An operator that mows road banks, dams and drainage slopes needs a remote-controlled tracked mower, because these banks are too steep to walk behind a machine. It runs its own fleet and pays for the repairs, so wearing parts must come off with ordinary hand tools and be easy to buy again. It wants a middle-priced machine.

The mower works in rain, wet grass and dust, on soft ground with hidden stones and stumps. One person steers it, sets the cutting height and stops it from a safe distance. A stop on the machine, or a lost signal, must halt tracks and engine, even when the machine is running downhill. Stones must not fly out ahead of or behind the machine. A day's work should need fuel but no pause for charging.

The fleet's stock engine is to be used: 224 cc, petrol, electric start, with a 25 mm keyed vertical shaft and three M10 holes on a 203 mm circle. It gives 14 N m at 2,800 rpm. Electrics are 24 V, to suit the depot's chargers.

| Need | Target or limit |
|---|---|
| Yearly volume | 400 |
| Cutting width | 500 mm |
| Cutting height | 30 to 130 mm |
| Slope, any heading | 45 degrees |
| Travel speed | at least 3 km/h |
| Length, at any cutting height | 1,100 mm at most |
| Width (van ramp) | 1,050 mm at most |
| Height, without handset | 650 mm at most |
| Mass | 180 kg at most |
| Mean pressure over the tracks' footprint | 10 kPa at most |
| Knock on the front | 1,600 N |
| Blade tip speed | 96 m/s at most |
| Radio range | 100 m |

---

**What the bank asks of the tracks**

I size the drive at the limits: 180 kg on 45 degrees. Gravity pulls back with 180 × 9.81 × 0.707 = 1,250 N, and I add a tenth of the same load for rolling resistance, which makes 1,375 N. With the track's steel cores running at 76.5 mm radius, each sprocket needs 1,375 × 0.0765 / 2 = 53 N m.

Hydrostatic motors would give that, but they bring oil, hoses and a pump drive that the operator must maintain. I choose two 24 V brushless gearmotors of 800 W. Their spur stages give 33/8 × 55/10 = 22.7:1, hence 55 N m rated at 130 rpm, with 110 N m at peak. A spring brake in each holds the machine when the power is off.

Two such motors draw about 80 A on a full climb, which would empty a 20 Ah battery in less than 15 minutes. The engine therefore also drives a 28 V, 50 A alternator by belt, and the two 12 V batteries cover the rest.

**Where the motors fit**

A low, flat track would put the sprocket beside the deck. There are only 27 mm between the deck's skirt and the side plate, and the gear case is 49 mm deep. So I lift the sprocket to 314 mm above the ground and make the track a triangle. The gear case then ends about 30 mm above the deck at its highest setting.

The track is a bought rubber one on steel cores, 148 mm wide, with 33 links of 60 mm. Eight teeth match it: 2π × 76.5 / 8 = 60 mm. The sprocket is 10 mm C45, laser-cut and hardened against the cores, and bolted to a keyed hub, so that a worn one can be replaced and the hub kept. At peak torque the key presses on the hub with 110 / 0.0125 = 8,800 N over 24 × 3 mm, or 122 MPa.

Three wheels a side run on 6204 sealed bearings and M20 bolts. Their twin discs straddle the guide teeth with 2 mm on each side. The front axle slides 70 mm in a slot, pushed by an M12 screw that is reached through a window in the beam.

**One engine, one blade, 130 mm of lift**

If the engine stays on the chassis, a belt must follow a blade spindle that moves up and down. Over a range of 100 mm and with 300 mm between centres, the belt would run up to 9 degrees out of line even if it were set true at mid-height. A V-belt won't stand that. I put the engine on the deck, so that its shaft turns the blade directly and the alternator's belt moves with both.

The price is about 45 kg to lift. The deck hangs on four 190 mm arms whose pivots and pins are both 285 mm apart, so it stays level. Two actuators turn the front cranks, flat links pass the turn to the rear ones, and a cross tube ties the two sides. On level ground the worst lift is at the top: 441 N × 185 mm / 50.5 mm / 2 = 810 N each, against 1,500 N. A stroke of 49 mm gives cuts from 20 to 150 mm.

The arms swing the deck 111 mm forward on the way down. Below a cut of about 92 mm its front visor leads the bumper, so a knock reaches the lift. At the lowest cut, 1,600 N acts 175 mm below the pivots. Less the deck's weight, that leaves about 247 N m, or 247 / 0.047 / 2 = 2,600 N per actuator if both share it equally. The model's actuators hold 3,000 N at rest, which covers this case only (step 1).

**Cutter**

The blade sweeps 501 mm. At 2,800 rpm its tips run at 293 rad/s × 0.251 m = 73.5 m/s. It is hardened 42CrMo4, cranked by 15 mm so that the bolt heads stay above the cut. The deck is 3 mm S235, with ribs welded under the engine's seat to form a frame; a bolted cover shuts the belt off from the grass. I estimate that the ribs lift the engine's rocking well above the 47 Hz running speed, which is still to be tested. Slit rubber flaps close the front and rear.

**Chassis**

Two 4 mm side plates carry everything. A folded beam outside each holds the wheels. With 180 kg on one track, the load lies 93 mm outside the plate: 1,766 N × 93 mm over a section of 546 × 4 mm gives 113 MPa in S235, before gussets and posts help. The posts are there for the track's pull and for skid turns.

The bumper is a 40 × 20 × 2 box tube. A full knock at its outer end acts 156 mm beyond the front member: 250 N m / 1,376 mm³ = 181 MPa, against S235's yield of 235 MPa. The front member's open wall, which the bumper's bolts then pull on, is still to be worked out.

At 400 machines a year, press tools for this many different sheets would not pay. Plates and covers are laser-cut and folded, sleeves are turned, and the chassis is welded in a jig and powder coated. Most sheets share four thicknesses: 2 mm for covers, 3 mm for the deck, 4 mm for the chassis and 5 mm for the levers.

**Power and leads**

The batteries, two motor controllers and a relay board sit in a louvred box at the rear, with a filtered fan. Two controllers at 80 A peak make 160 A, behind a 175 A fuse and a 200 A contactor. The stop button has two contacts. One drops the contactor; the other cuts the board, which closes the brakes and earths the ignition. The second is needed because motors driven downhill generate their own voltage. For a lost signal, the receiver's fail-safe must be set to halt the motor controllers, and the board's software must close the brakes and earth the ignition. The model shows neither that setting nor the software, and both are to be tested.

Actuator and lamp leads run inside the rails. The engine loom, alternator lead and throttle wire have slack loops for the deck's travel.

**Assembly and service**

The welded chassis gets its middle and front wheels and its gearmotors first, then actuators and levers. The deck comes complete with engine and blade and is pinned at four points. The box is filled, and then the tracks go on. The tensioner alone doesn't free enough track, so the rear idler is laid 45 mm forward without its bolt, the track is worked over, and the idler is drawn back. Lamps, bumper and cover follow. Blade, flaps, belt and sprockets come off with hand tools, and a track change costs that extra step. The wheel bearings are pressed in and need a press or a puller. So we stock wheels with their bearings fitted, to be swapped with spanners, and our own wearing parts, all from the first delivery.

Rolled pivot bushes would need a press or a puller too. The lift therefore turns in solid plastic ones of 23 mm, in bosses bored to 23.2 mm after welding and plugged during coating, so that they slide in by hand. Sealant under the flanges holds them until the levers close them in. Wear in the bosses is to be tested.

**Check against the brief**

- Volume of 400: met in the choice of processes; none needs costly tooling.
- Cutting width: met, 501 mm. The tracks run outside it, so the machine leaves about 210 mm uncut beside a wall.
- Cutting height: met, 20 to 150 mm.
- Slope: lasting drive torque isn't shown. A steady, straight climb takes 53 of 55 N m at 180 kg, but its rolling resistance is assumed and must be measured; if it is higher, the motors need a lower gear or more power. Softer ground and turns on the bank draw on the 110 N m peak, and how long the motors bear that is to be tested. Grip, the brakes' hold, balance uphill and across the slope, and engine lubrication are to be tested. Grip must reach at least tan 45° = 1, which wet grass may not give; tracks that slip would need spikes, which the model lacks. The engine's maker must state what tilt its lubrication allows. A 2 s start ramp helps to keep the nose down.
- Speed: met, 3.75 km/h.
- Length: met, 990 mm at the lowest cut, from lid screw to visor.
- Width: met, 920 mm.
- Height: met, 560 mm at the stop button.
- Mass: estimated at 160 kg, to be weighed.
- Ground pressure: met, 1,570 N / (2 × 0.686 × 0.148 m²) = 7.7 kPa.
- Front knock: met in the bumper's tube and, on level ground, in the actuators' hold for a knock on the middle of the visor. At the visor's corner one actuator could see the whole knock, eased by only half the deck's weight: (280 - 16) / 0.047 = 5,600 N, less what the cross tube passes to the other, against its 3,000 N. On a 45 degree climb the deck's weight adds to the knock: 280 + 441 × 0.707 × (0.175 - 0.074) = 311 N m, or 3,300 N each and at most 6,600 N on one alone. Both cases are missed (step 1); the visor's own dent resistance is to be tested.
- Tip speed: met at 2,800 rpm, 73.5 m/s. The limit of 96 m/s is reached at about 3,660 rpm, so the governor must keep the unloaded engine below that; its setting is to be measured.
- Radio range, stop functions, thrown stones and rain in the louvred box: to be tested.
- A day without charging: to be tested. A steady full climb takes 30 A from the batteries. Full charging also takes at least 1.4 kW of the engine's 4.1 kW away from the blade.
- Engine and 24 V supply: met, with a 25 mm keyed bore, three M10 bolts on a 203 mm circle and two 12 V batteries in series.
- Hand-tool repairs: met for blade, flaps, belt, sprockets, tracks and pivot bushes, and for the pressed-in bearings by a change of the whole wheel. Wear in the pivot bosses, which are welded in, is to be tested.
- Wearing parts easy to buy again: met. Bearings, pivot bushes, belt and tracks are bought parts; blade, flaps, sprockets, the small link bushes and the complete wheels are our own and come from our stock.
- Middle price: not costed. Brushing the long sheet edges by hand adds bench work.

The blade has no slip or shear member, so a stump loads the crankshaft directly. That stays open (step 2).

**Next steps**

The model below still lacks these changes, which hold up its release.

1. Buy actuators that each hold at least 6,600 N at rest, and work out their lugs, pins and levers for it. They will be larger and dearer, and their room is still to be checked: the present ones close to 180 mm between pins.
2. Give the blade adapter a slip or shear member that lets go before the crankshaft is harmed. The torque that the shaft bears is to be asked of the engine's maker.

design.py (build123d, millimetres) builds the pieces and their assembly, and ends with product, the parts list, where each made piece names the folder of its shop programs. Its other words: bodies: what moves as one, the first standing still; joins: how the copies of a body hold; joints: a tree, each at 0 in the pose drawn; stops: copies that meet at the end of a range; loops: pins that close a linkage; couples: gears, screws, belts and cables; rolls: how it runs on the floor; cables: drawn only; order: each copy with the way it comes from, and how far; show: about six seconds of the product at work; along: threaded on before the wire is fixed; yearly: how many are made in a year; spec: the ratings, loads, sizes and flows of such a product; drives: what moves each axis; tools: tool points with their payload. Part 1 of 4:

FILE: design.py
"""Radio-controlled tracked slope mower: 224 cc engine, 500 mm cut, 24 V track drives. +x is forward, the right side is -y."""
import math

from build123d import *


SIDES = (-1, 1)  # right, left
UP = (Align.CENTER, Align.CENTER, Align.MIN)
DOWN = (Align.CENTER, Align.CENTER, Align.MAX)
CLEAR = {3: 3.4, 4: 4.5, 5: 5.5, 6: 6.6, 8: 9, 10: 11, 12: 13, 20: 20.6}  # clearance holes
PITCH = {3: 0.5, 4: 0.7, 5: 0.8, 6: 1, 8: 1.25, 10: 1.5, 12: 1.75, 16: 2, 20: 2.5}
CLINCH = {5: (6.4, 8.7, 2), 6: (8.7, 11, 4)}  # self-clinching nuts: shank, body, height

# Chassis
PLATE = 4  # chassis plate and its inside bend radius
SHEET = 2  # covers and their inside bend radius
EDGE_BREAK = 0.3  # on the cut edges of plates and covers too long for the tumbler, which are brushed by hand before folding and coating
HALF = 293  # outer face of a side plate
PLATE_IN = HALF - PLATE
PLATE_REAR, PLATE_FRONT, PLATE_FOOT = 42, 606, 140
NOSE_X, NOSE_UNDER, THROAT_R, NOSE_R = 790, 276, 38, 14
PLATE_HOLES, PLATE_HOLE_D = ((436, 192), (520, 192)), 9
WELD_CLIP = 6  # corner cut off a plate to clear a seam or a bend
RAIL_TOP, RAIL_H, RAIL_W, RAIL_WALL, RAIL_R, RAIL_REAR = 350, 50, 25, 3, 4, 232
RAIL_Y = PLATE_IN - RAIL_W / 2
RAIL_PORTS_X, RAIL_PORT_D = (256, 424, 722), 16  # where the loom enters the rail, and the leads to actuator and lamp leave it; their two-way plugs pass
CROSS_W, CROSS_H = 52, 48  # front member
CROSS_X = NOSE_X - CROSS_W
TIE_W, TIE_H, TIE_WALL, TIE_R = 40, 30, 2, 3  # rear member
GUSSETS_X, GUSSET_LEG, GUSSET_TOE = (160, 365, 565), 70, 6
POST_W, POST_T, POST_L = 40, 20, 132  # box posts inside each side plate, under the rear member and under the drive
FRONT_POST_X, FRONT_POST_L = 464, RAIL_TOP - RAIL_H - PLATE_FOOT  # ties the track beam to the rail against skid turns, between the ways of the deck's pins
RIVET_NUT_HOLE, RIVET_NUT_HEAD = 9, 1.5  # M6, in the rail's top

# Undercarriage
TRACK_Y, TRACK_W, TRACK_T, TRACK_LINKS = 386, 148, 10, 33  # drawn taut, without sag, and 1.5 % long, as worn in; a new track sets the front axle 15 further back
TREAD_H, GUIDE_H, GUIDE_IN, GUIDE_OUT = 14, 23, 7, 22
SIPES_Y, SIPE_W, SIPE_DEPTH = (28, 38, 48, 58, 68), 1.5, 1  # fine grooves across the tread blocks
ROLLER_D, IDLER_D, DISC_T, DISC_IN = 120, 160, 10, 24
DISC_BEVEL_W, DISC_BEVEL_H = 13, 2.5
AXLE_Z = TREAD_H + TRACK_T + ROLLER_D / 2
AXLES = ((0, AXLE_Z), (331, AXLE_Z), (686, TREAD_H + TRACK_T + IDLER_D / 2))  # rear idler, middle roller, front idler
FRONT_X, FRONT_Z = AXLES[2]
BEAM_W, BEAM_TOP, BEAM_FOOT = 110, 152, 61
BEAM_OUT, BEAM_IN, BEAM_GAP = TRACK_Y + BEAM_W / 2, TRACK_Y - BEAM_W / 2, BEAM_W - 2 * PLATE
BEAM_REAR, BEAM_FRONT, BEAM_TAIL, BEAM_NOSE = 59, 702, -24, 737
BEAM_TAIL_R, BEAM_TAIL_TOP, BEAM_CHIN_R, BEAM_BROW_R = 20, 96, 36, 32
WINDOW_X, WINDOW_FOOT, WINDOW_IN, WINDOW_R = (460, 509), 90, 346, 8
WELL_X, WELL_W, WELL_TIP_X, WELL_TIP_W, WELL_R = 572, 76, 556, 32, 4  # opening over the front idler, and its narrower tip at the rear
TENSION = (-44, 26)  # travel of the front axle in its slot
BULKHEAD_X, BULKHEAD_T = 510, 6
STACK_W = BEAM_GAP - 0.6  # a wheel with its spacers, or a yoke, slips into the beam; the axle nut draws the legs onto it
YOKE_X, YOKE_H, YOKE_HOLE, WELD_NUT_HOLE = 586, 40, 20.5, 15
YOKE_PLATE_W, YOKE_PLATE_H, YOKE_PLATE_T = 84, 50, 10  # backs the yoke's base against a spanner's pull on the screw
BEARING_BORE, BEARING_D, BEARING_W, BEARING_IN = 20, 47, 14, 24  # 6204-2RS
BEARING_OUT, BEARING_SEAT = BEARING_IN + BEARING_W, BEARING_D - 0.02  # N7, as the outer ring turns under the load
HUB_D, HUB_SEAT_D, HUB_BORE, HUB_L = 60, 58, 40, 88
CLIP_GROOVE_D, CLIP_GROOVE_W, CLIP_T = 49.5, 1.85, 1.75  # DIN 472 47 x 1.75
EDGE = 0.5  # lead-in on turned ends

# Track drive
DRIVE_X, DRIVE_Z = 164, 314
TEETH, SPROCKET_T, SPROCKET_ROOT_R, SPROCKET_TIP_R = 8, 10, 71.5, 82
TOOTH_FOOT, TOOTH_TIP, TOOTH_R = 30, 16, 4
ARC_SLOT_R, ARC_SLOT_W, ARC_SLOT_ANGLE, FLANGE_SCREWS = 52, 11, 48, 4
SHAFT_D, KEY_W, KEY_H, KEY_L, KEY_SINK, KEYWAY_TO = 25, 8, 7, 32, 4, 15.8  # DIN 6885 A 8 x 7
FLANGE_D, FLANGE_T, PILOT_D, PILOT_L, BOSS_D, BOSS_H, FLANGE_PCD = 88, 6, 45, 32, 46, 2, 68
FLANGE_Y = TRACK_Y + SPROCKET_T / 2
NUT_Y = FLANGE_Y + FLANGE_T + BOSS_H
HUB_WASHER_BORE, HUB_WASHER_D, HUB_WASHER_T = 17, 40, 6  # DIN 7349 M16, which bridges the hub's bore under the castle nut
AXLE_TUBE_D, MOUNT_HOLES = 50, [(a * 35, b * 20) for a in (-1, 1) for b in (-1, 1)]
BRACKET_R, BRACKET_T = 80, 6  # round plate behind the sprocket, which spreads the track's pull over the side plate
GEARS = ((33, 8), (55, 10))  # pitch radii of wheel and pinion: output stage, motor stage
LAY_UP, MOTOR_UP = sum(GEARS[0]), sum(GEARS[0]) + sum(GEARS[1])
LAY_RATIO, MOTOR_RATIO = (wheel / pinion for wheel, pinion in GEARS)
CASE_W, MOTOR_D, MOTOR_L, BRAKE_L = 49, 104, 98, 24

# Deck lift
LEVER_T, LEVER_R, LEVER_L, LEVER_PIN, LEVER_LEAN = 5, 17, 107, 55, 12.4
LEVER_FOOT_R = 8
ARM_L, ARM_R, ARM_DROP = 190, 12, 80
PIVOTS_X, PIVOT_Z = (395, 680), 330  # rear and front cranks
PIVOT_D, PIVOT_L, BUSH_D, BUSH_L, BUSH_T, BUSH_FLANGE_D = 20, 42, 23, 11.5, 1.5, 30  # the sleeve's ends bear an M12 bolt at 80 N m
PIVOT_BOSS_D, PIVOT_BOSS_L, PIVOT_BOSS_MOUTH = 30, 38, 1  # stands 4.5 out of rail and side plate, for a 3 mm fillet
FORK_PLAY = 0.4  # a fork's bare faces slip over its sleeve, and the bolt draws them onto it
PIVOT_Y = HALF - (PLATE + RAIL_W) / 2
CRANK_Y, LEVER_Y = PIVOT_Y - PIVOT_L / 2 - LEVER_T, PIVOT_Y + PIVOT_L / 2 + FORK_PLAY  # their inner faces
PIN_D, PIN_HOLE, PIN_COLLAR, PIN_PLAY, PIN_BOLT_HOLE = 12, 12.3, 2, 0.4, 8.4  # bushes of the M8 joints, which are tightened to 15 N m
LINK_Y = CRANK_Y - PIN_COLLAR - LEVER_T
TUBE_D, TUBE_WALL, TUBE_L = 22, 2, 624
PIN_DX, PIN_DZ = LEVER_PIN * math.sin(math.radians(LEVER_LEAN)), LEVER_PIN * math.cos(math.radians(LEVER_LEAN))
TOP_DX, TOP_DZ = PIN_DX * LEVER_L / LEVER_PIN, PIN_DZ * LEVER_L / LEVER_PIN
ARM_DX = math.sqrt(ARM_L**2 - ARM_DROP**2)
TAIL_X, TAIL_Z, LUG_R, LUG_GAP = 473, 381, 11, 17
ACTUATOR_Y = PLATE_IN - LUG_GAP / 2
ROD_X, ROD_Z = PIVOTS_X[1] + PIN_DX, PIVOT_Z + PIN_DZ
ACTUATOR_L = math.hypot(ROD_X - TAIL_X, ROD_Z - TAIL_Z)
ACTUATOR_TILT = math.degrees(math.atan2(ROD_Z - TAIL_Z, ROD_X - TAIL_X))

# Deck and cutter
ENGINE_X, DECK_TOP, DECK_T, DECK_L, DECK_W, DECK_DEPTH = 401, 212, 3, 742, 524, 107
VISOR_L, VISOR_ANGLE, VISOR_W = 32, 38, 500
CARRIER_X, CARRIER_H, FLAP_T, FLAP_H, FLAP_FINGERS, STRIP_T, STRIP_H = 360, 44, 4, 102, 7, 3, 20
SKIRT_SCREW_X, SKIRT_SCREW_DOWN, CARRIER_EAR = 343, 24, 30
FLAP_BOLT_DOWN, FLAP_BOLTS_Y = 35, (-222, -74, 74, 222)
ENGINE_HOLES = [(101.5 * math.cos(math.radians(a)), 101.5 * math.sin(math.radians(a))) for a in (0, 120, 240)]  # 203 bolt circle
ENGINE_PILOT_D, CRANK_SHOULDER, CRANK_END = 120, 22, 80
ALTERNATOR_BACK = 221
ALTERNATOR_EARS, ALTERNATOR_WINDOW_D, BELT_ADJUST = 72, 76, (-20, 10)  # the alternator slides back to tighten the belt, and forward to fit it
DECK_LUG_FOOT, FLAP_SLIT = 44, 4
RIBS_X, RIB_Y, RIB_DEPTH, RIB_END_DEPTH, RIB_FLANGE = (-296, 120), 106, 51, 24, 30  # inside of the frame that stiffens the engine's seat and walls in the belt
BELT_COVER_HALF, BELT_COVER_GAP = RIB_Y + RIB_FLANGE, 2  # the gap lies round the blade adapter
BELT_COVER_BOLTS = [(sum(RIBS_X) / 2 + k * 170, s * (RIB_Y + 19)) for s in SIDES for k in (-1, 0, 1)]
ENGINE_LOOM_D, DECK_CLIP = 16, (-100, -150)  # the screw of the clip that grips the engine loom
CUT_W, CUT_Z, CUT_RANGE = 500, 115, (20, 150)
BLADE_T, BLADE_W, EDGE_L, EDGE_OUT, BEVEL, WING_L, WING_H, WING_ANGLE, WING_R = 4, 56, 110, 8, 30, 75, 22, 30, 10
BLADE_RISE, BLADE_RAMP = 15, (52, 90)  # the blade is cranked, so that its bolts lie above the cut
ADAPTER_D, ADAPTER_BODY_D, SPIGOT_D, SPIGOT_H, PULLEY_T = 88, 80, 36, 3.5, 20
BLADE_BOLTS, BLADE_TAP_L, BLADE_DRILL_L = 30, 15, 20
BLADE_SEAT = CUT_Z + BLADE_RISE
ADAPTER_L = DECK_TOP - CRANK_SHOULDER - BLADE_SEAT - BLADE_T
GROOVE_W, GROOVE_FLOOR, GROOVE_DEPTH, BELT_H, SMALL_PULLEY_D = 9.7, 3, 11, 8, 63  # narrow V-belt, section XPZ, in 34 degree grooves
BELT_Z = DECK_TOP - CRANK_SHOULDER - PULLEY_T / 2

# Control box, cover, lamps, bumper
TOP = 533
BOX_REAR, BOX_FRONT, BOX_FLOOR, BOX_KNEE, BOX_RIDGE, BOX_LIP = -87, 82, 312, 471, -10, 32
LID_FLANGE, LID_RELIEF, LID_GAP, LID_OPEN = 14, 3, 1, 140
LID_HALF = HALF + 2 * SHEET + LID_GAP
SLOPE = math.degrees(math.atan2(TOP - BOX_KNEE, BOX_RIDGE - BOX_REAR))
TRAY_REAR, TRAY_TOP, FLOOR = BOX_REAR + SHEET, TOP - SHEET - LID_GAP, BOX_FLOOR + SHEET
LOUVRES, LOUVRE_X, LOUVRE_Z, LOUVRE_PITCH, LOUVRE_W, LOUVRE_L, LOUVRE_ROWS, CONTROLLER_EARS = 8, 24, 428, 11, 5.5, 71, 79, 164
HINGE_X, HINGE_Z, HINGE_Y, HINGE_W, HINGE_SCREWS, HINGE_LID_X, HINGE_WALL_Z = 87, 539, 184, 48, 28, 60, 512
LOCK_Y, LOCK_Z = 0, 329
GRIP_Y, GRIP_W, GRIP_DEEP = 133, 70, 22  # recess under the box, where fingers hook behind the lid's lower edge
STOP_X, PUCK_Y, METER_Y, KEY_Y, PANEL_HOLE, METER_CUT = 29, -70, -57, -184, 22.3, (26, 54)
BATTERY_T, BATTERY_L, BATTERY_H, BATTERY_Y, STRAP_W = 77, 181, 167, 118, 30
BATTERY_X = BOX_FRONT - SHEET - BATTERY_T / 2
PAD_T, PAD_SQUEEZED = 5, 3.5  # foam under each battery, free and under the strap
BATTERY_TOP = FLOOR + PAD_SQUEEZED + BATTERY_H
STRAP_FOOT_X, STRAP_TAB_Z = -15, BATTERY_TOP + 18
BOARD_X, BOARD_L, BOARD_W, BOARD_T, BOARD_R, BOARD_UP, BOARD_HOLES = -39, 180, 72, 1.6, 3, 10, [(a * 84, b * 30) for a in (-1, 0, 1) for b in (-1, 1)]
PLUG_ROW, PLUGS_X = 26, {"supply": -64, "right lift": -48, "starter": -28, "ignition": -14, "brakes": 16, "fan": 32, "left lift": 50, "lamps": 70}  # keyed plugs along the board's rear edge
RECEIVER_PLUG, RECEIVER_Z, POST_D = (30, -29), 380, 4.2
FAN_AT, FAN_HOLES = (-42, 205), [(a * 25, b * 25) for a in (-1, 1) for b in (-1, 1)]
FAN_SLOTS, FAN_SLOT_W, FAN_SLOT_PITCH = (30, 46, 46, 46, 46, 46, 30), 4, 7
FAN_T, FILTER_T, FILTER_MAT_D, FILTER_MAT_T = 25, 6, 58, 4.5
RELAYS_AT, RELAY_EARS = ((-44, -165), (-48, 262)), 22  # main contactor, starter solenoid
FUSE_AT, FUSE_EARS, FUSE_STUDS = (-47, -232), 24, {"battery": (0, -22), "main": (-9, 22), "charge": (10, 10)}
FUSE_BOX_AT, FUSE_BOX_EARS, FUSE_WAYS = (-53, -117), 18, {"key": -14, "socket": 0, "board": 14}
LOOM_PORT, SIGNAL_PORT, MOTOR_PORT, CHARGE_PORT, ENGINE_PORT, WALL_PORT_D = (268, 513), (230, 484), (230, 450), (0, 426), (0, 470), 20
WALL_PORTS = [(s * y, z) for s in SIDES for y, z in (LOOM_PORT, SIGNAL_PORT, MOTOR_PORT)]
GLANDS = {20: (CHARGE_PORT, 25, 26, 13), 25: (ENGINE_PORT, 30, 32, 17)}  # for the two cables that move with the deck: place, flats of body and nut, bore
COVER_REAR, COVER_FRONT, COVER_TOP, COVER_BAY_X, COVER_BAY_Y, COVER_FOOT = 94, 285, 529, 219, 147, 358
COVER_BOLT_X, COVER_BOLT_Y, FOOT_BOLT_X, COVER_BAY_R = 116, 235, 299, 16
COVER_HOLE = 8  # for M6, with room for the weldment's scatter
SKIRT_EDGE = ((COVER_REAR, 449, 10), (138, 449, 20), (158, 462, 24), (200, 459, 26), (213, 432, 24), (213, COVER_FOOT))  # round the gear case: x, z, radius
VENTS, VENT_TOP, VENT_W, VENT_ANGLE = ((147, 134), (184, 90), (220, 46)), 509, 11, 36  # x of the upper end and length of each
VENT_CORNER = ((236, 514, 2), (263, 494, 2), (263, 514, 2))
SOCKET_AT, THROTTLE_AT, THROTTLE_PIVOT = (-226, 485), (228, 450), 17
LAMP_X, LAMP_L = 746, 52
LAMP_TOP, LAMP_Y, LAMP_BOLT_Y = 422, 200, 100
LAMP_CORNERS = ((254, RAIL_TOP + 1), (281, LAMP_TOP), (160, LAMP_TOP), (118, RAIL_TOP + SHEET))
GRILLE_SLOTS, GRILLE_Y, GRILLE_Z, GRILLE_L, GRILLE_W, GRILLE_PITCH, GRILLE_SHIFT, GRILLE_TAPER = 5, 191, 362, 104, 6.5, 10, 4.5, 2
LAMP_FEET = 28  # between a lamp's two screws
CROSS_MID, CLIPS_Y, CLIP_Z = NOSE_X - CROSS_W / 2, (-147, 0, 147), 330
CONDUIT_D, CLIP_BAND, CLIP_REACH = 8, 1.2, 10  # P-clips: band, and from the screw to the cable
LAMP_BACK, LAMP_Z, LAMP_SCREWS_Y = CROSS_MID - 13, RAIL_TOP + 33, [s * LAMP_Y + k * LAMP_FEET / 2 for s in SIDES for k in SIDES]
BUMPER_T, BUMPER_H, BUMPER_WALL, BUMPER_Z, BUMPER_HALF, BUMPER_R, BUMPER_END = 20, 40, 2, 323, 445, 65, 15
BUMPER_BOLTS_Y = (-256, -212, 212, 256)
BUMPER_SLEEVE_HOLE = 16  # in the tube's back, for the sleeves that take the bolts' pull
HANDSET_X, HANDSET_L, HANDSET_W, HANDSET_SPLIT, HANDSET_H = 146, 104, 206, 35, 50


# ---------------------------------------------------------------- sketches
def outline(*corners):
    """A flat shape through corners (x, y), or (x, y, radius) where they are round."""
    with BuildSketch() as flat:
        Polygon(*[c[:2] for c in corners], align=None)
        for c in corners:
            if len(c) > 2:
                fillet(flat.vertices().sort_by_distance((*c[:2], 0))[0], c[2])
    return flat.sketch


def folded(points, t, radius):
    """The section of a folded sheet whose one face runs through points; the metal lies to the left."""
    ways = [(Vector(b) - Vector(a)).normalized() for a, b in zip(points, points[1:])]
    near, far = [], []
    for k, point in enumerate(points):
        before, after = ways[max(k - 1, 0)], ways[min(k, len(ways) - 1)]
        across = Vector(-before.Y - after.Y, before.X + after.X) * (t / (1 + before.dot(after)))
        radii = [(), ()] if k in (0, len(ways)) else [(radius + t,), (radius,)][:: 1 if before.cross(after).Z > 0 else -1]
        near.append((*point, *radii[0]))
        far.append((point[0] + across.X, point[1] + across.Y, *radii[1]))
    return outline(*near, *far[::-1])


def loop_angles(wheels):
    """For wheels (x, y, r) in anticlockwise order: the outward direction of each straight run of a band round them."""
    pairs = zip(wheels, wheels[1:] + wheels[:1])
    return [math.atan2(b[1] - a[1], b[0] - a[0]) - math.acos((a[2] - b[2]) / math.dist(a[:2], b[:2])) for a, b in pairs]


def on_wheel(wheel, angle, out=0):
    return Vector(wheel[0] + (wheel[2] + out) * math.cos(angle), wheel[1] + (wheel[2] + out) * math.sin(angle))


def loop(wheels, out=0):
    """What a taut band round the wheels encloses, grown by out."""
    angles = loop_angles(wheels)
    with BuildSketch() as inside:
        with BuildLine():
            for k, wheel in enumerate(wheels):
                wrap = (angles[k] - angles[k - 1]) % math.tau
                ThreePointArc(*[on_wheel(wheel, angles[k - 1] + wrap * f, out) for f in (0, 0.5, 1)])
                Line(on_wheel(wheel, angles[k], out), on_wheel(wheels[(k + 1) % len(wheels)], angles[k], out))
        make_face()
    return inside.sketch


def turned(*profile):
    """A round piece from its half section (radius, z)."""
    with BuildPart() as piece:
        with BuildSketch(Plane.XZ):
            add(outline(*profile))
        revolve(axis=Axis.Z)
    return piece.part


def drilled(places, d):
    """A sketch of round holes, for the caller to cut or add."""
    with BuildSketch() as holes:
        with Locations(*places):
            Circle(d / 2)
    return holes.sketch


def break_edges(piece, t, size, spare=()):
    """Chamfers a sheet piece's outline and cut-outs on both faces; round holes stay square for their screws and nuts. Size 0 leaves it as the laser cuts it."""
    if size:
        normals = {}
        for face in piece.faces():
            for edge in face.edges():
                normals.setdefault(edge, []).append(face.normal_at(edge @ 0.5))
        sharp = [edge for edge, sides in normals.items() if sides[0].dot(sides[-1]) < 0.9]
        chamfer([edge for edge in sharp if not edge.is_closed and abs(edge.length - t) > 0.001 and edge not in spare], size)


# ---------------------------------------------------------------- chassis
def make_side_plate(edge=EDGE_BREAK):
    with BuildPart() as plate:
        with BuildSketch():
            add(outline((PLATE_REAR, PLATE_FOOT), (PLATE_FRONT, PLATE_FOOT), (PLATE_FRONT, NOSE_UNDER, THROAT_R), (NOSE_X, NOSE_UNDER, NOSE_R), (NOSE_X, RAIL_TOP),
                        (BOX_FRONT, RAIL_TOP, 3), (BOX_FRONT, BOX_FLOOR), (PLATE_REAR, BOX_FLOOR)))
            with Locations((TAIL_X, RAIL_TOP)):
                add(tail_lug())
            add(drilled([(x, PIVOT_Z) for x in PIVOTS_X], PIVOT_BOSS_D + 0.1), mode=Mode.SUBTRACT)
            add(drilled(PLATE_HOLES, PLATE_HOLE_D), mode=Mode.SUBTRACT)
            with Locations((DRIVE_X, DRIVE_Z)):
                add(mount_holes(), mode=Mode.SUBTRACT)
        extrude(amount=PLATE)
        break_edges(plate, PLATE, edge, spare=plate.edges().filter_by_position(Axis.Y, BOX_FLOOR - 0.1, BOX_FLOOR + 0.1).filter_by(Axis.X))  # the step that the box is welded to stays square
    return plate.part


def mount_holes():
    with BuildSketch() as holes:
        Circle(AXLE_TUBE_D / 2 + 0.3)
        add(drilled(MOUNT_HOLES, CLEAR[8]))
    return holes.sketch


def make_motor_bracket():
    with BuildPart() as bracket:
        with BuildSketch():
            Circle(BRACKET_R)
            with Locations((0, RAIL_TOP - DRIVE_Z)):
                Rectangle(2 * BRACKET_R, BRACKET_R, align=(Align.CENTER, Align.MIN), mode=Mode.SUBTRACT)
            add(mount_holes(), mode=Mode.SUBTRACT)
        extrude(amount=BRACKET_T)
    return bracket.part


def post_tube(length):
    with BuildPart() as post:
        with BuildSketch():
            RectangleRounded(POST_W, POST_T, TIE_R)
            RectangleRounded(POST_W - 2 * TIE_WALL, POST_T - 2 * TIE_WALL, TIE_R - TIE_WALL, mode=Mode.SUBTRACT)
        extrude(amount=length)
    return post.part


def make_post():
    return post_tube(POST_L)


def make_front_post():
    return post_tube(FRONT_POST_L)


def tail_lug():
    high = TAIL_Z - RAIL_TOP
    with BuildSketch() as lug:
        Rectangle(2 * LUG_R, high, align=(Align.CENTER, Align.MIN))
        with Locations((0, high)):
            Circle(LUG_R)
            Circle(PIN_BOLT_HOLE / 2, mode=Mode.SUBTRACT)
    return lug.sketch


def make_actuator_lug():
    with BuildPart() as lug:
        extrude(tail_lug(), amount=PLATE)
    return lug.part


def make_rail():
    """Box tube along x, its top at z = 0. The leads run inside it."""
    with BuildPart() as rail:
        with BuildSketch(Plane.YZ.offset(RAIL_REAR)):
            with Locations((0, -RAIL_H / 2)):
                RectangleRounded(RAIL_W, RAIL_H, RAIL_R)
                RectangleRounded(RAIL_W - 2 * RAIL_WALL, RAIL_H - 2 * RAIL_WALL, RAIL_R - RAIL_WALL, mode=Mode.SUBTRACT)
        extrude(amount=CROSS_X - RAIL_REAR)
        with BuildSketch(Plane.XZ):
            add(drilled([(x, PIVOT_Z - RAIL_TOP) for x in PIVOTS_X], PIVOT_BOSS_D))
        extrude(amount=RAIL_W, both=True, mode=Mode.SUBTRACT)
        with BuildSketch():
            add(drilled([(x, 0) for x in RAIL_PORTS_X], RAIL_PORT_D))
            add(drilled([(FOOT_BOLT_X, 0)], RIVET_NUT_HOLE))
        extrude(amount=-RAIL_WALL - 1, mode=Mode.SUBTRACT)
    return rail.part


def beam_leg(top):
    """Side view of a leg of the track beam, with the axle holes and the tension slot."""
    shoulder = BEAM_TOP - 2 * PLATE - 2
    with BuildSketch() as leg:
        add(outline((BEAM_TAIL, BEAM_FOOT, BEAM_TAIL_R), (BEAM_NOSE, BEAM_FOOT, BEAM_CHIN_R), (BEAM_NOSE, shoulder, BEAM_BROW_R), (BEAM_FRONT, shoulder), (BEAM_FRONT, top),
                    (BEAM_REAR, top), (BEAM_REAR, shoulder), (BEAM_TAIL, BEAM_TAIL_TOP, BEAM_TAIL_R)))
        add(drilled(AXLES[:2], CLEAR[20]), mode=Mode.SUBTRACT)
        with Locations((FRONT_X + sum(TENSION) / 2, FRONT_Z)):
            SlotCenterToCenter(TENSION[1] - TENSION[0] - (CLEAR[20] - 20), CLEAR[20], mode=Mode.SUBTRACT)
    return leg.sketch


def make_left_beam(edge=EDGE_BREAK):
    with BuildPart() as beam:
        with BuildSketch(Plane.YZ.offset(BEAM_TAIL)):
            add(folded([(BEAM_OUT, BEAM_FOOT), (BEAM_OUT, BEAM_TOP), (HALF, BEAM_TOP)], PLATE, PLATE))
        extrude(amount=BEAM_NOSE - BEAM_TAIL)
        with BuildSketch(Plane.XZ):
            add(beam_leg(BEAM_TOP))
        extrude(amount=-BEAM_OUT, mode=Mode.INTERSECT)
        with BuildSketch(Plane.XY.offset(BEAM_TOP)):
            a, b = WINDOW_X  # window to the tension screw, through the top and the outer leg
            add(outline((a, WINDOW_IN, WINDOW_R), (b, WINDOW_IN, WINDOW_R), (b, BEAM_OUT), (a, BEAM_OUT)))
            half = [(BEAM_NOSE, WELL_W / 2), (WELL_X, WELL_W / 2, WELL_R), (WELL_X, WELL_TIP_W / 2, WELL_R), (WELL_TIP_X, WELL_TIP_W / 2, WINDOW_R)]
            with Locations((0, TRACK_Y)):
                add(outline(*half, *[(c[0], -c[1], *c[2:]) for c in half[::-1]]))
        extrude(amount=-2 * PLATE, mode=Mode.SUBTRACT)
        with BuildSketch(Plane.XZ.offset(-BEAM_OUT)):
            a, b = WINDOW_X
            add(outline((a, WINDOW_FOOT, WINDOW_R), (b, WINDOW_FOOT, WINDOW_R), (b, BEAM_TOP), (a, BEAM_TOP)))
        extrude(amount=2 * PLATE, mode=Mode.SUBTRACT)
        break_edges(beam, PLATE, edge)
    return beam.part


def make_right_beam(edge=EDGE_BREAK):
    with BuildPart() as beam:
        add(make_left_beam(edge))
        mirror(about=Plane.XZ, mode=Mode.REPLACE)
    return beam.part


def make_inner_leg(edge=EDGE_BREAK):
    with BuildPart() as leg:
        extrude(beam_leg(BEAM_TOP - PLATE), amount=PLATE)
        break_edges(leg, PLATE, edge)
    return leg.part


def make_bulkhead():
    """Closes the beam behind the front idler and takes the tension screw's thrust; the origin is on that screw."""
    top, foot, half = BEAM_TOP - PLATE - FRONT_Z, BEAM_FOOT + 12 - FRONT_Z, BEAM_GAP / 2
    with BuildPart() as bulkhead:
        with BuildSketch():
            add(outline((-half, foot), (half, foot), (half, top - WELD_CLIP), (half - WELD_CLIP, top), (WELD_CLIP - half, top), (-half, top - WELD_CLIP)))
            Circle(CLEAR[12] / 2 - 0.3, mode=Mode.SUBTRACT)
        extrude(amount=BULKHEAD_T)
    return bulkhead.part


def make_gusset():
    with BuildPart() as gusset:
        with BuildSketch():
            add(outline((WELD_CLIP, 0), (GUSSET_LEG, 0), (GUSSET_LEG, GUSSET_LEG), (0, GUSSET_LEG), (0, WELD_CLIP)))
            with Locations((GUSSET_LEG + GUSSET_TOE, GUSSET_LEG + GUSSET_TOE)):
                Circle(GUSSET_LEG, mode=Mode.SUBTRACT)
        extrude(amount=PLATE)
    return gusset.part


def make_front_member(edge=EDGE_BREAK):
    """Channel across the nose, open downward; its top's middle is the origin."""
    with BuildPart() as member:
        with BuildSketch(Plane.XZ):
            add(folded([(CROSS_W / 2, -CROSS_H), (CROSS_W / 2, 0), (-CROSS_W / 2, 0), (-CROSS_W / 2, -CROSS_H)], PLATE, PLATE))
        extrude(amount=PLATE_IN, both=True)
        with BuildSketch():
            add(drilled([(0, s * LAMP_BOLT_Y) for s in SIDES], CLEAR[10]))
            add(drilled([(0, y) for y in LAMP_SCREWS_Y], CLEAR[6]))
        extrude(amount=-PLATE, mode=Mode.SUBTRACT)
        with BuildSketch(Plane.YZ):
            add(drilled([(y, BUMPER_Z - RAIL_TOP) for y in BUMPER_BOLTS_Y], CLEAR[10]))
        extrude(amount=CROSS_W, mode=Mode.SUBTRACT)
        with BuildSketch(Plane.YZ):
            add(drilled([(y, CLIP_Z - RAIL_TOP) for y in CLIPS_Y], 4))
        extrude(amount=-CROSS_W, mode=Mode.SUBTRACT)
        break_edges(member, PLATE, edge)
    return member.part


def make_rear_member():
    with BuildPart() as member:
        with BuildSketch(Plane.XZ):
            RectangleRounded(TIE_W, TIE_H, TIE_R)
            RectangleRounded(TIE_W - 2 * TIE_WALL, TIE_H - 2 * TIE_WALL, TIE_R - TIE_WALL, mode=Mode.SUBTRACT)
        extrude(amount=PLATE_IN, both=True)
        Cylinder(2.5, TIE_H, align=DOWN, mode=Mode.SUBTRACT)  # vent and drain
    return member.part


def make_bumper():
    """Box tube, bent back at both ends; the middle of its axis is the origin."""
    back = -BUMPER_R - BUMPER_END
    with BuildPart() as bumper:
        with BuildLine() as axis:
            FilletPolyline((back, -BUMPER_HALF), (0, -BUMPER_HALF), (0, BUMPER_HALF), (back, BUMPER_HALF), radius=BUMPER_R)
        with BuildSketch(Plane.YZ.offset(back)):
            with Locations((-BUMPER_HALF, 0)):
                RectangleRounded(BUMPER_T, BUMPER_H, BUMPER_WALL + 1)
                RectangleRounded(BUMPER_T - 2 * BUMPER_WALL, BUMPER_H - 2 * BUMPER_WALL, 1, mode=Mode.SUBTRACT)
        sweep(path=axis.line)
        with BuildSketch(Plane.YZ):
            add(drilled([(y, 0) for y in BUMPER_BOLTS_Y], CLEAR[10]))
        extrude(amount=BUMPER_T, mode=Mode.SUBTRACT)
        with BuildSketch(Plane.YZ):
            add(drilled([(y, 0) for y in BUMPER_BOLTS_Y], BUMPER_SLEEVE_HOLE))
        extrude(amount=-BUMPER_T, mode=Mode.SUBTRACT)
    return bumper.part


# ---------------------------------------------------------------- wheels and tracks
SLEEVES = {  # outside, bore, length
    "bearing_spacer": (27, 20.5, 2 * BEARING_IN),
    "axle_spacer": (27, 20.5, STACK_W / 2 - BEARING_OUT),
    "yoke_spacer": (27, 20.5, STACK_W / 2 - PLATE - BEARING_OUT),
    "pivot_boss": (PIVOT_BOSS_D - 0.2, BUSH_D + 0.2, PIVOT_BOSS_L),  # bored after welding and plugged during coating, so that the bushes slide in by hand
    "pivot_sleeve": (PIVOT_D - 0.04, 12.2, PIVOT_L),
    "rod_sleeve": (PIN_D - 0.1, 8.2, PIVOT_L),
    "tail_sleeve": (PIN_D - 0.1, 8.2, LUG_GAP - FORK_PLAY),
    "blade_washer": (43, 10.5, 8),  # bridges the blade's centre hole under the bolt's head
    "bumper_sleeve": (BUMPER_SLEEVE_HOLE - 0.3, 11, BUMPER_T - BUMPER_WALL),
}


def sleeve(outside, bore, length):
    with BuildPart() as piece:
        Cylinder(outside / 2, length, align=UP)
        chamfer(piece.edges().filter_by(GeomType.CIRCLE), EDGE)
        Hole(bore / 2)
    return piece.part


def make_bearing_spacer():
    return sleeve(*SLEEVES["bearing_spacer"])


def make_axle_spacer():
    return sleeve(*SLEEVES["axle_spacer"])


def make_yoke_spacer():
    return sleeve(*SLEEVES["yoke_spacer"])


def make_bumper_sleeve():
    return sleeve(*SLEEVES["bumper_sleeve"])


def make_wheel_hub():
    """Tube with a seat for each disc, and an N7 seat and a circlip groove for each bearing."""
    end, seat, groove = HUB_L / 2, BEARING_SEAT / 2, CLIP_GROOVE_D / 2
    half = [(HUB_D / 2, DISC_IN), (HUB_SEAT_D / 2, DISC_IN), (HUB_SEAT_D / 2, end - EDGE), (HUB_SEAT_D / 2 - EDGE, end), (seat + EDGE, end), (seat, end - EDGE),
            (seat, BEARING_OUT + CLIP_GROOVE_W), (groove, BEARING_OUT + CLIP_GROOVE_W), (groove, BEARING_OUT), (seat, BEARING_OUT), (seat, BEARING_IN), (HUB_BORE / 2, BEARING_IN)]
    return turned(*half, *[(r, -z) for r, z in half[::-1]])


def disc(d):
    bore = HUB_SEAT_D / 2 + 0.1
    return turned((bore, 0), (d / 2, 0), (d / 2, DISC_T - DISC_BEVEL_H), (d / 2 - DISC_BEVEL_W, DISC_T), (bore, DISC_T))


def make_roller_disc():
    return disc(ROLLER_D)


def make_idler_disc():
    return disc(IDLER_D)


def make_yoke():
    """Carries the front axle, which is its y axis; the tension screw pushes on its base."""
    base, tip, half = YOKE_X - FRONT_X, YOKE_H / 2, STACK_W / 2
    with BuildPart() as yoke:
        with BuildSketch():
            add(folded([(tip, half), (base, half), (base, -half), (tip, -half)], PLATE, PLATE))
        extrude(amount=YOKE_H / 2, both=True)
        with BuildSketch(Plane.XZ):
            Circle(YOKE_HOLE / 2)
        extrude(amount=half, both=True, mode=Mode.SUBTRACT)
        with BuildSketch(Plane.YZ.offset(base)):
            Circle(WELD_NUT_HOLE / 2)
        extrude(amount=PLATE, mode=Mode.SUBTRACT)
    return yoke.part


def make_yoke_plate():
    with BuildPart() as plate:
        with BuildSketch():
            RectangleRounded(YOKE_PLATE_W, YOKE_PLATE_H, 3)
            Circle(CLEAR[12] / 2, mode=Mode.SUBTRACT)
        extrude(amount=YOKE_PLATE_T)
    return plate.part


def make_sprocket():
    with BuildPart() as sprocket:
        with BuildSketch():
            Circle(SPROCKET_ROOT_R)
            with PolarLocations(0, TEETH, start_angle=180 / TEETH):
                foot = SPROCKET_ROOT_R - TOOTH_R
                add(outline((foot, -TOOTH_FOOT / 2), (SPROCKET_TIP_R, -TOOTH_TIP / 2, TOOTH_R), (SPROCKET_TIP_R, TOOTH_TIP / 2, TOOTH_R), (foot, TOOTH_FOOT / 2)))
            with PolarLocations(0, FLANGE_SCREWS):
                SlotArc(Edge.make_circle(ARC_SLOT_R, start_angle=-ARC_SLOT_ANGLE / 2, end_angle=ARC_SLOT_ANGLE / 2), ARC_SLOT_W, mode=Mode.SUBTRACT)
            Circle(PILOT_D / 2 + 0.15, mode=Mode.SUBTRACT)
            with PolarLocations(FLANGE_PCD / 2, FLANGE_SCREWS, start_angle=45):
                Circle(8 / 2, mode=Mode.SUBTRACT)
        extrude(amount=SPROCKET_T)
    return sprocket.part


def make_sprocket_hub():
    """z = 0 is the face that the sprocket is bolted to."""
    bore, top = SHAFT_D / 2, FLANGE_T + BOSS_H
    with BuildPart() as hub:
        add(turned((bore, EDGE - PILOT_L), (bore + EDGE, -PILOT_L), (PILOT_D / 2 - 1, -PILOT_L), (PILOT_D / 2, 1 - PILOT_L), (PILOT_D / 2, 0), (FLANGE_D / 2, 0),
                   (FLANGE_D / 2, FLANGE_T - EDGE), (FLANGE_D / 2 - EDGE, FLANGE_T), (BOSS_D / 2, FLANGE_T), (BOSS_D / 2, top), (bore, top)))
        Box(KEYWAY_TO, KEY_W, 3 * PILOT_L, align=(Align.MIN, Align.CENTER, Align.CENTER), mode=Mode.SUBTRACT)
        with PolarLocations(FLANGE_PCD / 2, FLANGE_SCREWS, start_angle=45):
            Hole(CLEAR[8] / 2)
    return hub.part


TRACK_WHEELS = [(*AXLES[0], ROLLER_D / 2), (*AXLES[2], IDLER_D / 2), (DRIVE_X, DRIVE_Z, SPROCKET_ROOT_R)]


def track_stations(shift):
    """A place on the track's inner face for each link, x along the track and z outward; shift 0 lies on the sprocket's teeth."""
    angles, cord, runs = loop_angles(TRACK_WHEELS), TRACK_T / 2, []
    for k in (-1, 0, 1):
        wheel, wrap = TRACK_WHEELS[k], (angles[k] - angles[k - 1]) % math.tau
        runs.append((wrap * (wheel[2] + cord), wheel, angles[k - 1], True))
        runs.append(((on_wheel(TRACK_WHEELS[k + 1], angles[k]) - on_wheel(wheel, angles[k])).length, wheel, angles[k], False))
    length, places = sum(run[0] for run in runs), []
    first = ((math.pi / 2 + math.pi / TEETH - angles[1]) % math.tau) * (SPROCKET_ROOT_R + cord)
    for link in range(TRACK_LINKS):
        s = (first + (link + shift) * length / TRACK_LINKS) % length
        for size, wheel, angle, is_arc in runs:
            if s < size:
                angle += s / (wheel[2] + cord) * is_arc
                along = Vector(-math.sin(angle), math.cos(angle))
                places.append(Location(Plane(on_wheel(wheel, angle) + along * (0 if is_arc else s), along, (math.cos(angle), math.sin(angle), 0))))
                break
            s -= size
    return places


def make_track():
    """Rubber track on steel cores: hooked tread blocks outside, two rows of guide teeth inside, a pocket for a sprocket tooth between the cores."""
    root = 4
    with BuildPart() as link:
        with BuildSketch(Plane.XY.offset(root)):
            add(outline((-14, 14), (12, 14), (12, 19), (25, 19), (25, 44), (12, 44), (7, 57), (7, 82), (-18, 82), (-18, 52), (-14, 42)))
        extrude(amount=TRACK_T + TREAD_H + 0.3 - root, taper=16)
        Box(60, TRACK_W - 0.6, 60, mode=Mode.INTERSECT)
        with BuildSketch(Plane.XZ.offset(-GUIDE_OUT)):
            add(outline((-14, 2), (-4, -GUIDE_H), (4, -GUIDE_H), (14, 2)))
        extrude(amount=GUIDE_OUT - GUIDE_IN)
        add(link.part.rotate(Axis.Z, 180))
    with BuildPart() as track:
        with BuildSketch():
            add(loop(TRACK_WHEELS, TRACK_T))
            add(loop(TRACK_WHEELS), mode=Mode.SUBTRACT)
        extrude(amount=TRACK_W / 2, both=True)
        with Locations(*track_stations(0.5)):
            add(link.part)
        extrude(loop(TRACK_WHEELS, TRACK_T + TREAD_H + 9) - loop(TRACK_WHEELS, TRACK_T + TREAD_H), amount=TRACK_W, both=True, mode=Mode.SUBTRACT)
        sipes = loop(TRACK_WHEELS, TRACK_T + TREAD_H + 1) - loop(TRACK_WHEELS, TRACK_T + TREAD_H - SIPE_DEPTH)
        extrude([Pos(0, 0, s * y) * sipes.face() for s in SIDES for y in SIPES_Y], amount=SIPE_W / 2, both=True, mode=Mode.SUBTRACT)
        with Locations(*track_stations(0)):
            with Locations((0, 0, root)):
                Box(35, 2 * GUIDE_IN + 6, TRACK_T - root + 3, align=UP)
        with Locations(*track_stations(0)):
            with Locations((0, 0, -4)):
                Box(30, 2 * GUIDE_IN - 1, TRACK_T + 5, align=UP, mode=Mode.SUBTRACT)
    return track.part


# ---------------------------------------------------------------- gearmotor: z is the output axis, outward from the side plate's inner face; y is up
OUTPUT_STAGE, MOTOR_STAGE = (-27, -11), (-42, -30)  # where the gears lie along z
SHAFT_SHOULDER, SHAFT_THREAD = FLANGE_Y - PILOT_L - PLATE_IN, NUT_Y - 1 - PLATE_IN
OUTPUT_BEARINGS = (-8, SHAFT_SHOULDER - 22)
SPLIT_PIN_AT = NUT_Y + HUB_WASHER_T + 15.5 - PLATE_IN


def make_gear_case():
    lobes = [(0, 0, GEARS[0][0] + 4), (0, LAY_UP, GEARS[1][0] + 4), (0, MOTOR_UP, 56)]
    with BuildPart() as case:
        with BuildSketch(Plane.XY.offset(-CASE_W)):
            for x, y, r in lobes:
                with Locations((x, y)):
                    Circle(r)
        extrude(amount=CASE_W - 8)
        with BuildSketch():
            RectangleRounded(88, 60, 9)
        extrude(amount=-14)
        Cylinder(AXLE_TUBE_D / 2, SHAFT_SHOULDER - 2, align=UP)
        with BuildSketch(Plane.XY.offset(-8)):  # bearing caps and the filler boss
            with Locations((2, MOTOR_UP - 10)):
                SlotOverall(70, 42, rotation=90)
            with Locations((-40, MOTOR_UP + 2)):
                Circle(14)
                Circle(8, mode=Mode.SUBTRACT)
            with Locations((36, MOTOR_UP + 12)):
                Circle(11)
                Circle(6, mode=Mode.SUBTRACT)
        extrude(amount=7.5)
        with BuildSketch(Plane.XY.offset(MOTOR_STAGE[0] - 2)):
            for x, y, r in lobes:
                with Locations((x, y)):
                    Circle(r - 3)
        extrude(amount=OUTPUT_STAGE[1] - MOTOR_STAGE[0] + 3, mode=Mode.SUBTRACT)
        with Locations((0, 0, -12)):
            Cylinder(42 / 2, SHAFT_SHOULDER + 12, align=UP, mode=Mode.SUBTRACT)
        with Locations((0, LAY_UP, -CASE_W + 1.8)):
            Cylinder(6.05, CASE_W - 10.6, align=UP, mode=Mode.SUBTRACT)
        with Locations((0, MOTOR_UP, -CASE_W)):
            Cylinder(GEARS[1][1] + 1, 10, align=UP, mode=Mode.SUBTRACT)
        with BuildSketch():
            add(drilled(MOUNT_HOLES, 8))
        extrude(amount=-13, mode=Mode.SUBTRACT)
    return case.part


def make_output_bearing():
    """6905, as one ring."""
    return turned((12.55, 0), (21, 0), (21, 9), (12.55, 9))


def make_output_seal():
    """25 x 42 x 7; its lip is drawn free, as it presses on the shaft."""
    return turned((14, 0), (21, 0), (21, 7), (18, 7), (18, 2), (15.5, 2), (15.5, 6), (13.5, 6), (12, 4.6), (14, 2))


def make_output_shaft():
    """With its gear, drawn as the pitch cylinder; a keyway, and an M16 end with a cross hole."""
    a, b = OUTPUT_STAGE
    end = SPLIT_PIN_AT + 6
    with BuildPart() as shaft:
        add(turned((0, a), (GEARS[0][0] - 0.2, a), (GEARS[0][0] - 0.2, b), (15, b), (15, OUTPUT_BEARINGS[0] - 0.1), (SHAFT_D / 2, OUTPUT_BEARINGS[0] - 0.1), (SHAFT_D / 2, SHAFT_SHOULDER - 4),
                   (16, SHAFT_SHOULDER - 4), (16, SHAFT_SHOULDER), (SHAFT_D / 2 - 0.01, SHAFT_SHOULDER), (SHAFT_D / 2 - 0.01, SHAFT_THREAD), (8, SHAFT_THREAD), (8, end - 1), (7, end), (0, end)))
        with BuildSketch(Plane.YZ.offset(SHAFT_D / 2 - KEY_SINK)):
            with Locations((0, (SHAFT_SHOULDER + SHAFT_THREAD) / 2)):
                SlotOverall(KEY_L, KEY_W, rotation=90)
        extrude(amount=KEY_H, mode=Mode.SUBTRACT)
        with Locations((0, 0, SPLIT_PIN_AT)):
            Cylinder(2, 20, rotation=(90, 0, 0), mode=Mode.SUBTRACT)
    return shaft.part


def make_layshaft():
    (a, b), (c, d), wheel, pinion = MOTOR_STAGE, OUTPUT_STAGE, GEARS[1][0] - 0.2, GEARS[0][1] - 0.2
    return turned((0, 2 - CASE_W), (6, 2 - CASE_W), (6, a), (wheel, a), (wheel, b), (pinion, b), (pinion, d), (6, d), (6, d + 2), (0, d + 2))


def motor_section():
    with BuildSketch() as ribbed:
        Circle(MOTOR_D / 2 - 5)
        with PolarLocations(MOTOR_D / 2 - 4, 24):
            Rectangle(8, 4)
    return ribbed.sketch


def make_motor_housing():
    """Ribbed aluminium case; z = 0 is its flange on the gear case."""
    with BuildPart() as housing:
        extrude(motor_section(), amount=-MOTOR_L)
        Cylinder(MOTOR_D / 2 + 1, 8, align=DOWN)
        with Locations((0, 0, -10)):
            Cylinder(43, MOTOR_L - 18, align=DOWN, mode=Mode.SUBTRACT)
        Hole(6.05)
    return housing.part


def make_motor_stator():
    return turned((26, -20), (43, -20), (43, 18 - MOTOR_L), (26, 18 - MOTOR_L))


def make_motor_rotor():
    pinion, tip = GEARS[1][1] - 0.2, MOTOR_STAGE[1] + CASE_W
    return turned((0, tip), (pinion, tip), (pinion, 0.2), (6, 0.2), (6, -22), (25.5, -22), (25.5, 20 - MOTOR_L), (6, 20 - MOTOR_L), (6, -MOTOR_L - 6), (30, -MOTOR_L - 6), (30, -MOTOR_L - 10), (0, -MOTOR_L - 10))


def make_motor_brake():
    """Its cap is ribbed like the motor, and held by four screws."""
    with BuildPart() as brake:
        extrude(motor_section(), amount=-BRAKE_L)
        Cylinder(31, 10.3, align=DOWN, mode=Mode.SUBTRACT)
        with BuildSketch(Plane.XY.offset(-BRAKE_L)):
            with PolarLocations(41, 4, start_angle=45):
                Circle(4.5)
                RegularPolygon(2, 6, major_radius=False, mode=Mode.SUBTRACT)
        extrude(amount=-5)
    return brake.part


def make_key():
    with BuildPart() as key:
        with BuildSketch():
            SlotOverall(KEY_L, KEY_W)
        extrude(amount=KEY_H)
    return key.part


def make_castle_nut():
    """DIN 935 M16."""
    with BuildPart() as nut:
        add(hexagon(24, 13))
        Cylinder(11, 19, align=UP)
        Hole(8)
        with Locations((0, 0, 13)):
            with PolarLocations(0, 3, start_angle=90):
                Box(30, 4.5, 6, align=UP, mode=Mode.SUBTRACT)
    return nut.part


def make_weld_nut():
    """DIN 929 M12; its collar centres it in the yoke."""
    with BuildPart() as nut:
        add(hexagon(19, 10))
        Cylinder(14.7 / 2, 1.4, align=DOWN)
        Hole(6)
    return nut.part


def make_split_pin():
    """ISO 1234 4 x 32 along z, its legs spread beyond the nut's crown."""
    with BuildPart() as pin:
        Cylinder(1.8, 26)
        with Locations((0, 0, 15)):
            Torus(2.4, 1.3, rotation=(90, 0, 0))
        with Locations((0, 0, -13.2)):
            Box(14, 3.4, 1.8)
    return pin.part


# ---------------------------------------------------------------- deck lift
def make_pivot_boss():
    with BuildPart() as boss:
        add(sleeve(*SLEEVES["pivot_boss"]))
        chamfer(boss.edges().filter_by(GeomType.CIRCLE).group_by(SortBy.RADIUS)[0], PIVOT_BOSS_MOUTH)
    return boss.part


def make_pivot_sleeve():
    return sleeve(*SLEEVES["pivot_sleeve"])


def make_rod_sleeve():
    return sleeve(*SLEEVES["rod_sleeve"])


def make_tail_sleeve():
    return sleeve(*SLEEVES["tail_sleeve"])


LINK_BUSH = (19, PIN_D - 0.1, 8.2, PIN_COLLAR + LEVER_T + PIN_PLAY)  # collar, neck, bore, length


def make_link_bush():
    collar, neck, bore, length = LINK_BUSH
    return turned((bore / 2, 0), (collar / 2, 0), (collar / 2, PIN_COLLAR - 0.2), (neck / 2, PIN_COLLAR - 0.2), (neck / 2, length - 0.3), (neck / 2 - 0.3, length), (bore / 2, length))


def make_pivot_bush():
    bore, seat, end = PIVOT_D / 2, BUSH_D / 2, BUSH_T - BUSH_L
    return turned((bore, BUSH_T), (BUSH_FLANGE_D / 2, BUSH_T), (BUSH_FLANGE_D / 2, 0), (seat, 0), (seat, end + 0.6), (seat - 0.2, end), (bore, end))


def lever(has_head, has_arm):
    """A lever about its pivot, with the pin hole; its head takes the cross tube, and its arm carries the deck."""
    with BuildPart() as piece:
        with BuildSketch():
            add(loop([(0, 0, LEVER_R + 1), (TOP_DX, TOP_DZ, LEVER_R) if has_head else (PIN_DX, PIN_DZ, LEVER_R - 3)]))
            add(drilled([(PIN_DX, PIN_DZ)], PIN_BOLT_HOLE), mode=Mode.SUBTRACT)
            if has_head:
                add(drilled([(TOP_DX, TOP_DZ)], TUBE_D + 0.3), mode=Mode.SUBTRACT)
            if has_arm:
                add(loop([(0, 0, LEVER_R + 1), (-ARM_DX, -ARM_DROP, ARM_R)]))
                add(drilled([(-ARM_DX, -ARM_DROP)], PIN_BOLT_HOLE), mode=Mode.SUBTRACT)
            else:
                with Locations(Location((0, 0), -LEVER_LEAN)):
                    RectangleRounded(2 * LEVER_R + 2, 2 * LEVER_R + 2, LEVER_FOOT_R)
            Circle(CLEAR[12] / 2 - 0.3, mode=Mode.SUBTRACT)
        extrude(amount=LEVER_T)
    return piece.part


def make_outer_lever():
    return lever(True, False)


def make_front_crank():
    return lever(True, True)


def make_rear_crank():
    return lever(False, True)

def make_lift_link(edge=EDGE_BREAK):
    span = PIVOTS_X[1] - PIVOTS_X[0]
    with BuildPart() as link:
        with BuildSketch():
            SlotCenterToCenter(span, 2 * ARM_R)
            add(drilled([(-span / 2, 0), (span / 2, 0)], PIN_HOLE), mode=Mode.SUBTRACT)
        extrude(amount=LEVER_T)
        break_edges(link, LEVER_T, edge)
    return link.part


def make_cross_tube():
    with BuildPart() as tube:
        Cylinder(TUBE_D / 2, TUBE_L)
        Hole(TUBE_D / 2 - TUBE_WALL)
    return tube.part


def make_tube_plug():
    """Its three ribs are drawn a little into the tube that they grip."""
    bore = TUBE_D / 2 - TUBE_WALL
    ribs = [corner for z in (-3, -6, -9) for corner in ((bore - 1, z), (bore + 0.25, z), (bore - 1, z - 1.2))]
    return turned((0, 4), (TUBE_D / 2, 4, 2.5), (TUBE_D / 2, 0), (bore - 1, 0), *ribs, (bore - 1, -12), (bore - 2.2, -12), (bore - 2.2, 2.5), (0, 2.5))


def make_actuator_body():
    """Gearbox and motor; the tail pin is the y axis, and the rod runs along x."""
    with BuildPart() as body:
        with BuildSketch(Plane.YZ.offset(14)):
            add(outline((-22, -22, 8), (22, -22, 8), (22, 63, 21), (-22, 63, 21)))
        extrude(amount=15)
        with BuildSketch(Plane.YZ.offset(21)):  # seam of the gearbox's lid
            Rectangle(60, 140)
            add(outline((-21.4, -21.4, 7.4), (21.4, -21.4, 7.4), (21.4, 62.4, 20.4), (-21.4, 62.4, 20.4)), mode=Mode.SUBTRACT)
        extrude(amount=0.8, mode=Mode.SUBTRACT)
        with BuildSketch(Plane.YZ.offset(29)):
            with Locations((0, -2.5)):
                RectangleRounded(42, 39, 5)
        extrude(amount=31)
        with Locations(Plane.YZ.offset(29)):
            with Locations((0, 40)):
                seams = [corner for z in (13, 94) for corner in ((21.5, z - 0.6), (20.8, z), (21.5, z + 0.6))]  # between the motor's can and its end caps
                add(turned((0, 0), (21.5, 0), *seams, (21.5, 102, 4), (8, 102), (8, 106), (0, 106)))
        with Locations(Plane.YZ.offset(14)):
            with Locations((0, 46)):
                add(turned((0, 0), (7, 0), (7, -5), (5.5, -5), (5.5, -11), (0, -11)))  # cable gland
        with BuildSketch(Plane.XZ):
            add(outline((-10, -10, 9), (15, -10), (15, 10), (-10, 10, 9)))
            Circle(PIN_D / 2, mode=Mode.SUBTRACT)
        extrude(amount=LUG_GAP / 2 - FORK_PLAY, both=True)
    return body.part


def make_actuator_tube():
    with BuildPart() as tube:
        with BuildSketch(Plane.YZ.offset(60)):
            RectangleRounded(28, 32, 5)
            with GridLocations(28, 12, 2, 2):
                Circle(2, mode=Mode.SUBTRACT)
        extrude(amount=78)
        with BuildSketch(Plane.YZ.offset(138)):
            RectangleRounded(28, 34, 6)
        extrude(amount=8)
        with BuildSketch(Plane.YZ.offset(146)):  # the end cap's screws
            with GridLocations(19, 24, 2, 2):
                Circle(2.5)
        extrude(amount=1.5)
        with BuildSketch(Plane.YZ.offset(62)):
            Circle(10.05)
        extrude(amount=84, mode=Mode.SUBTRACT)
    return tube.part


def cross_bolt():
    with BuildPart() as bolt:
        with BuildSketch():
            RegularPolygon(4, 6, major_radius=False)
        extrude(amount=16, both=True)
        Cylinder(2.5, 17.5, align=UP)
    return bolt.part


def make_actuator_rod():
    """Its eye is the origin; a cross bolt holds the eye's sleeve on the rod."""
    with BuildPart() as rod:
        with Locations(Plane.YZ):
            add(turned((0, -115), (10, -115), (10, -28), (12.5, -28), (12.5, 11, 2), (0, 11)))
        with Locations(Plane.XZ):
            with Locations((-22, 0)):
                add(cross_bolt())
        Cylinder(PIN_D / 2, 30, rotation=(90, 0, 0), mode=Mode.SUBTRACT)
    return rod.part


# ---------------------------------------------------------------- deck and cutter: the origin is on the crankshaft, in the deck's top
def make_deck(edge=EDGE_BREAK):
    end, side = DECK_L / 2, DECK_W / 2
    tip_x, tip_z = end + VISOR_L * math.cos(math.radians(VISOR_ANGLE)), -VISOR_L * math.sin(math.radians(VISOR_ANGLE))
    with BuildPart() as deck:
        with BuildSketch(Plane.YZ):
            add(folded([(side, -DECK_DEPTH), (side, 0), (-side, 0), (-side, -DECK_DEPTH)], DECK_T, DECK_T))
        extrude(amount=end - DECK_T, both=True)
        with BuildSketch(Plane.XZ):
            add(folded([(tip_x, tip_z), (end, 0), (-end, 0), (-tip_x, tip_z)], DECK_T, DECK_T))
        extrude(amount=VISOR_W / 2, both=True)
        with BuildSketch():
            Circle(ENGINE_PILOT_D / 2 + 0.3)
            add(drilled(ENGINE_HOLES, CLEAR[10]))
            add(drilled([DECK_CLIP], CLINCH[5][0]))
            with Locations((sum(BELT_ADJUST) / 2 - ALTERNATOR_BACK, 0)):
                Circle(ALTERNATOR_WINDOW_D / 2)
                with Locations(*[(0, s * ALTERNATOR_EARS) for s in SIDES]):
                    SlotCenterToCenter(BELT_ADJUST[1] - BELT_ADJUST[0], CLEAR[8])
        extrude(amount=-DECK_T, mode=Mode.SUBTRACT)
        with BuildSketch(Plane.XZ):
            add(drilled([(k * SKIRT_SCREW_X, -SKIRT_SCREW_DOWN) for k in SIDES], CLEAR[6]))
        extrude(amount=side, both=True, mode=Mode.SUBTRACT)
        break_edges(deck, DECK_T, edge)
    return deck.part


def make_cross_rib():
    """From skirt to skirt under the deck, whose top is y = 0."""
    half = DECK_W / 2 - DECK_T
    side = [(half - WELD_CLIP, -DECK_T), (half, -DECK_T - WELD_CLIP), (half, -RIB_END_DEPTH), (BELT_COVER_HALF, -RIB_DEPTH)]
    with BuildPart() as rib:
        with BuildSketch():
            add(outline(*[(-y, z) for y, z in side], *side[::-1]))
        extrude(amount=DECK_T)
    return rib.part


def make_side_rib():
    """Angle along x between the cross ribs; the belt cover is bolted to its flange."""
    with BuildPart() as rib:
        with BuildSketch(Plane.YZ):
            add(folded([(RIB_Y, -DECK_T), (RIB_Y, -RIB_DEPTH), (BELT_COVER_HALF, -RIB_DEPTH)], DECK_T, DECK_T))
        extrude(amount=(RIBS_X[1] - RIBS_X[0]) / 2, both=True)
        with BuildSketch(Plane.XY.offset(-RIB_DEPTH)):
            add(drilled([(x - sum(RIBS_X) / 2, y) for x, y in BELT_COVER_BOLTS if y > 0], CLINCH[6][0]))
        extrude(amount=DECK_T, mode=Mode.SUBTRACT)
    return rib.part


def make_belt_cover(edge=EDGE_BREAK):
    """Shuts the belt and both pulleys off from the cutting chamber."""
    with BuildPart() as cover:
        with BuildSketch():
            with Locations((sum(RIBS_X) / 2, 0)):
                RectangleRounded(RIBS_X[1] - RIBS_X[0] + 2 * DECK_T, 2 * BELT_COVER_HALF, 5)
            Circle(ADAPTER_BODY_D / 2 + BELT_COVER_GAP, mode=Mode.SUBTRACT)
            add(drilled(BELT_COVER_BOLTS, COVER_HOLE), mode=Mode.SUBTRACT)
        extrude(amount=SHEET)
        break_edges(cover, SHEET, edge)
    return cover.part


def make_deck_lug():
    foot = DECK_TOP - (PIVOT_Z - ARM_DROP)
    with BuildPart() as lug:
        with BuildSketch():
            add(outline((-DECK_LUG_FOOT / 2, foot), (DECK_LUG_FOOT / 2, foot), (ARM_R, 0), (-ARM_R, 0)))
            Circle(ARM_R)
            Circle(PIN_HOLE / 2, mode=Mode.SUBTRACT)
        extrude(amount=LEVER_T)
    return lug.part


def make_flap_carrier(edge=EDGE_BREAK):
    """Its bolts lie on the x axis, like those of the flap and the strip. Its ears are screwed to the skirts, and its top edge lies against the deck."""
    half, top = DECK_W / 2 - DECK_T - FORK_PLAY / 2, FLAP_BOLT_DOWN - DECK_T
    with BuildPart() as carrier:
        with BuildSketch(Plane.XZ.offset(-top)):
            add(folded([(half, -CARRIER_EAR), (half, PLATE), (-half, PLATE), (-half, -CARRIER_EAR)], PLATE, PLATE))
        extrude(amount=CARRIER_H)
        with Locations(*[(s * half, top, 0) for s in SIDES]):
            Box(6 * PLATE, 2 * PLATE, 3 * CARRIER_EAR, mode=Mode.SUBTRACT)  # clears the deck's bends
        with BuildSketch():
            add(drilled([(y, 0) for y in FLAP_BOLTS_Y], CLEAR[6]))
        extrude(amount=PLATE, mode=Mode.SUBTRACT)
        with BuildSketch(Plane.YZ):
            add(drilled([(FLAP_BOLT_DOWN - SKIRT_SCREW_DOWN, SKIRT_SCREW_X - CARRIER_X)], CLEAR[6]))
        extrude(amount=half, both=True, mode=Mode.SUBTRACT)
        break_edges(carrier, PLATE, edge)
    return carrier.part
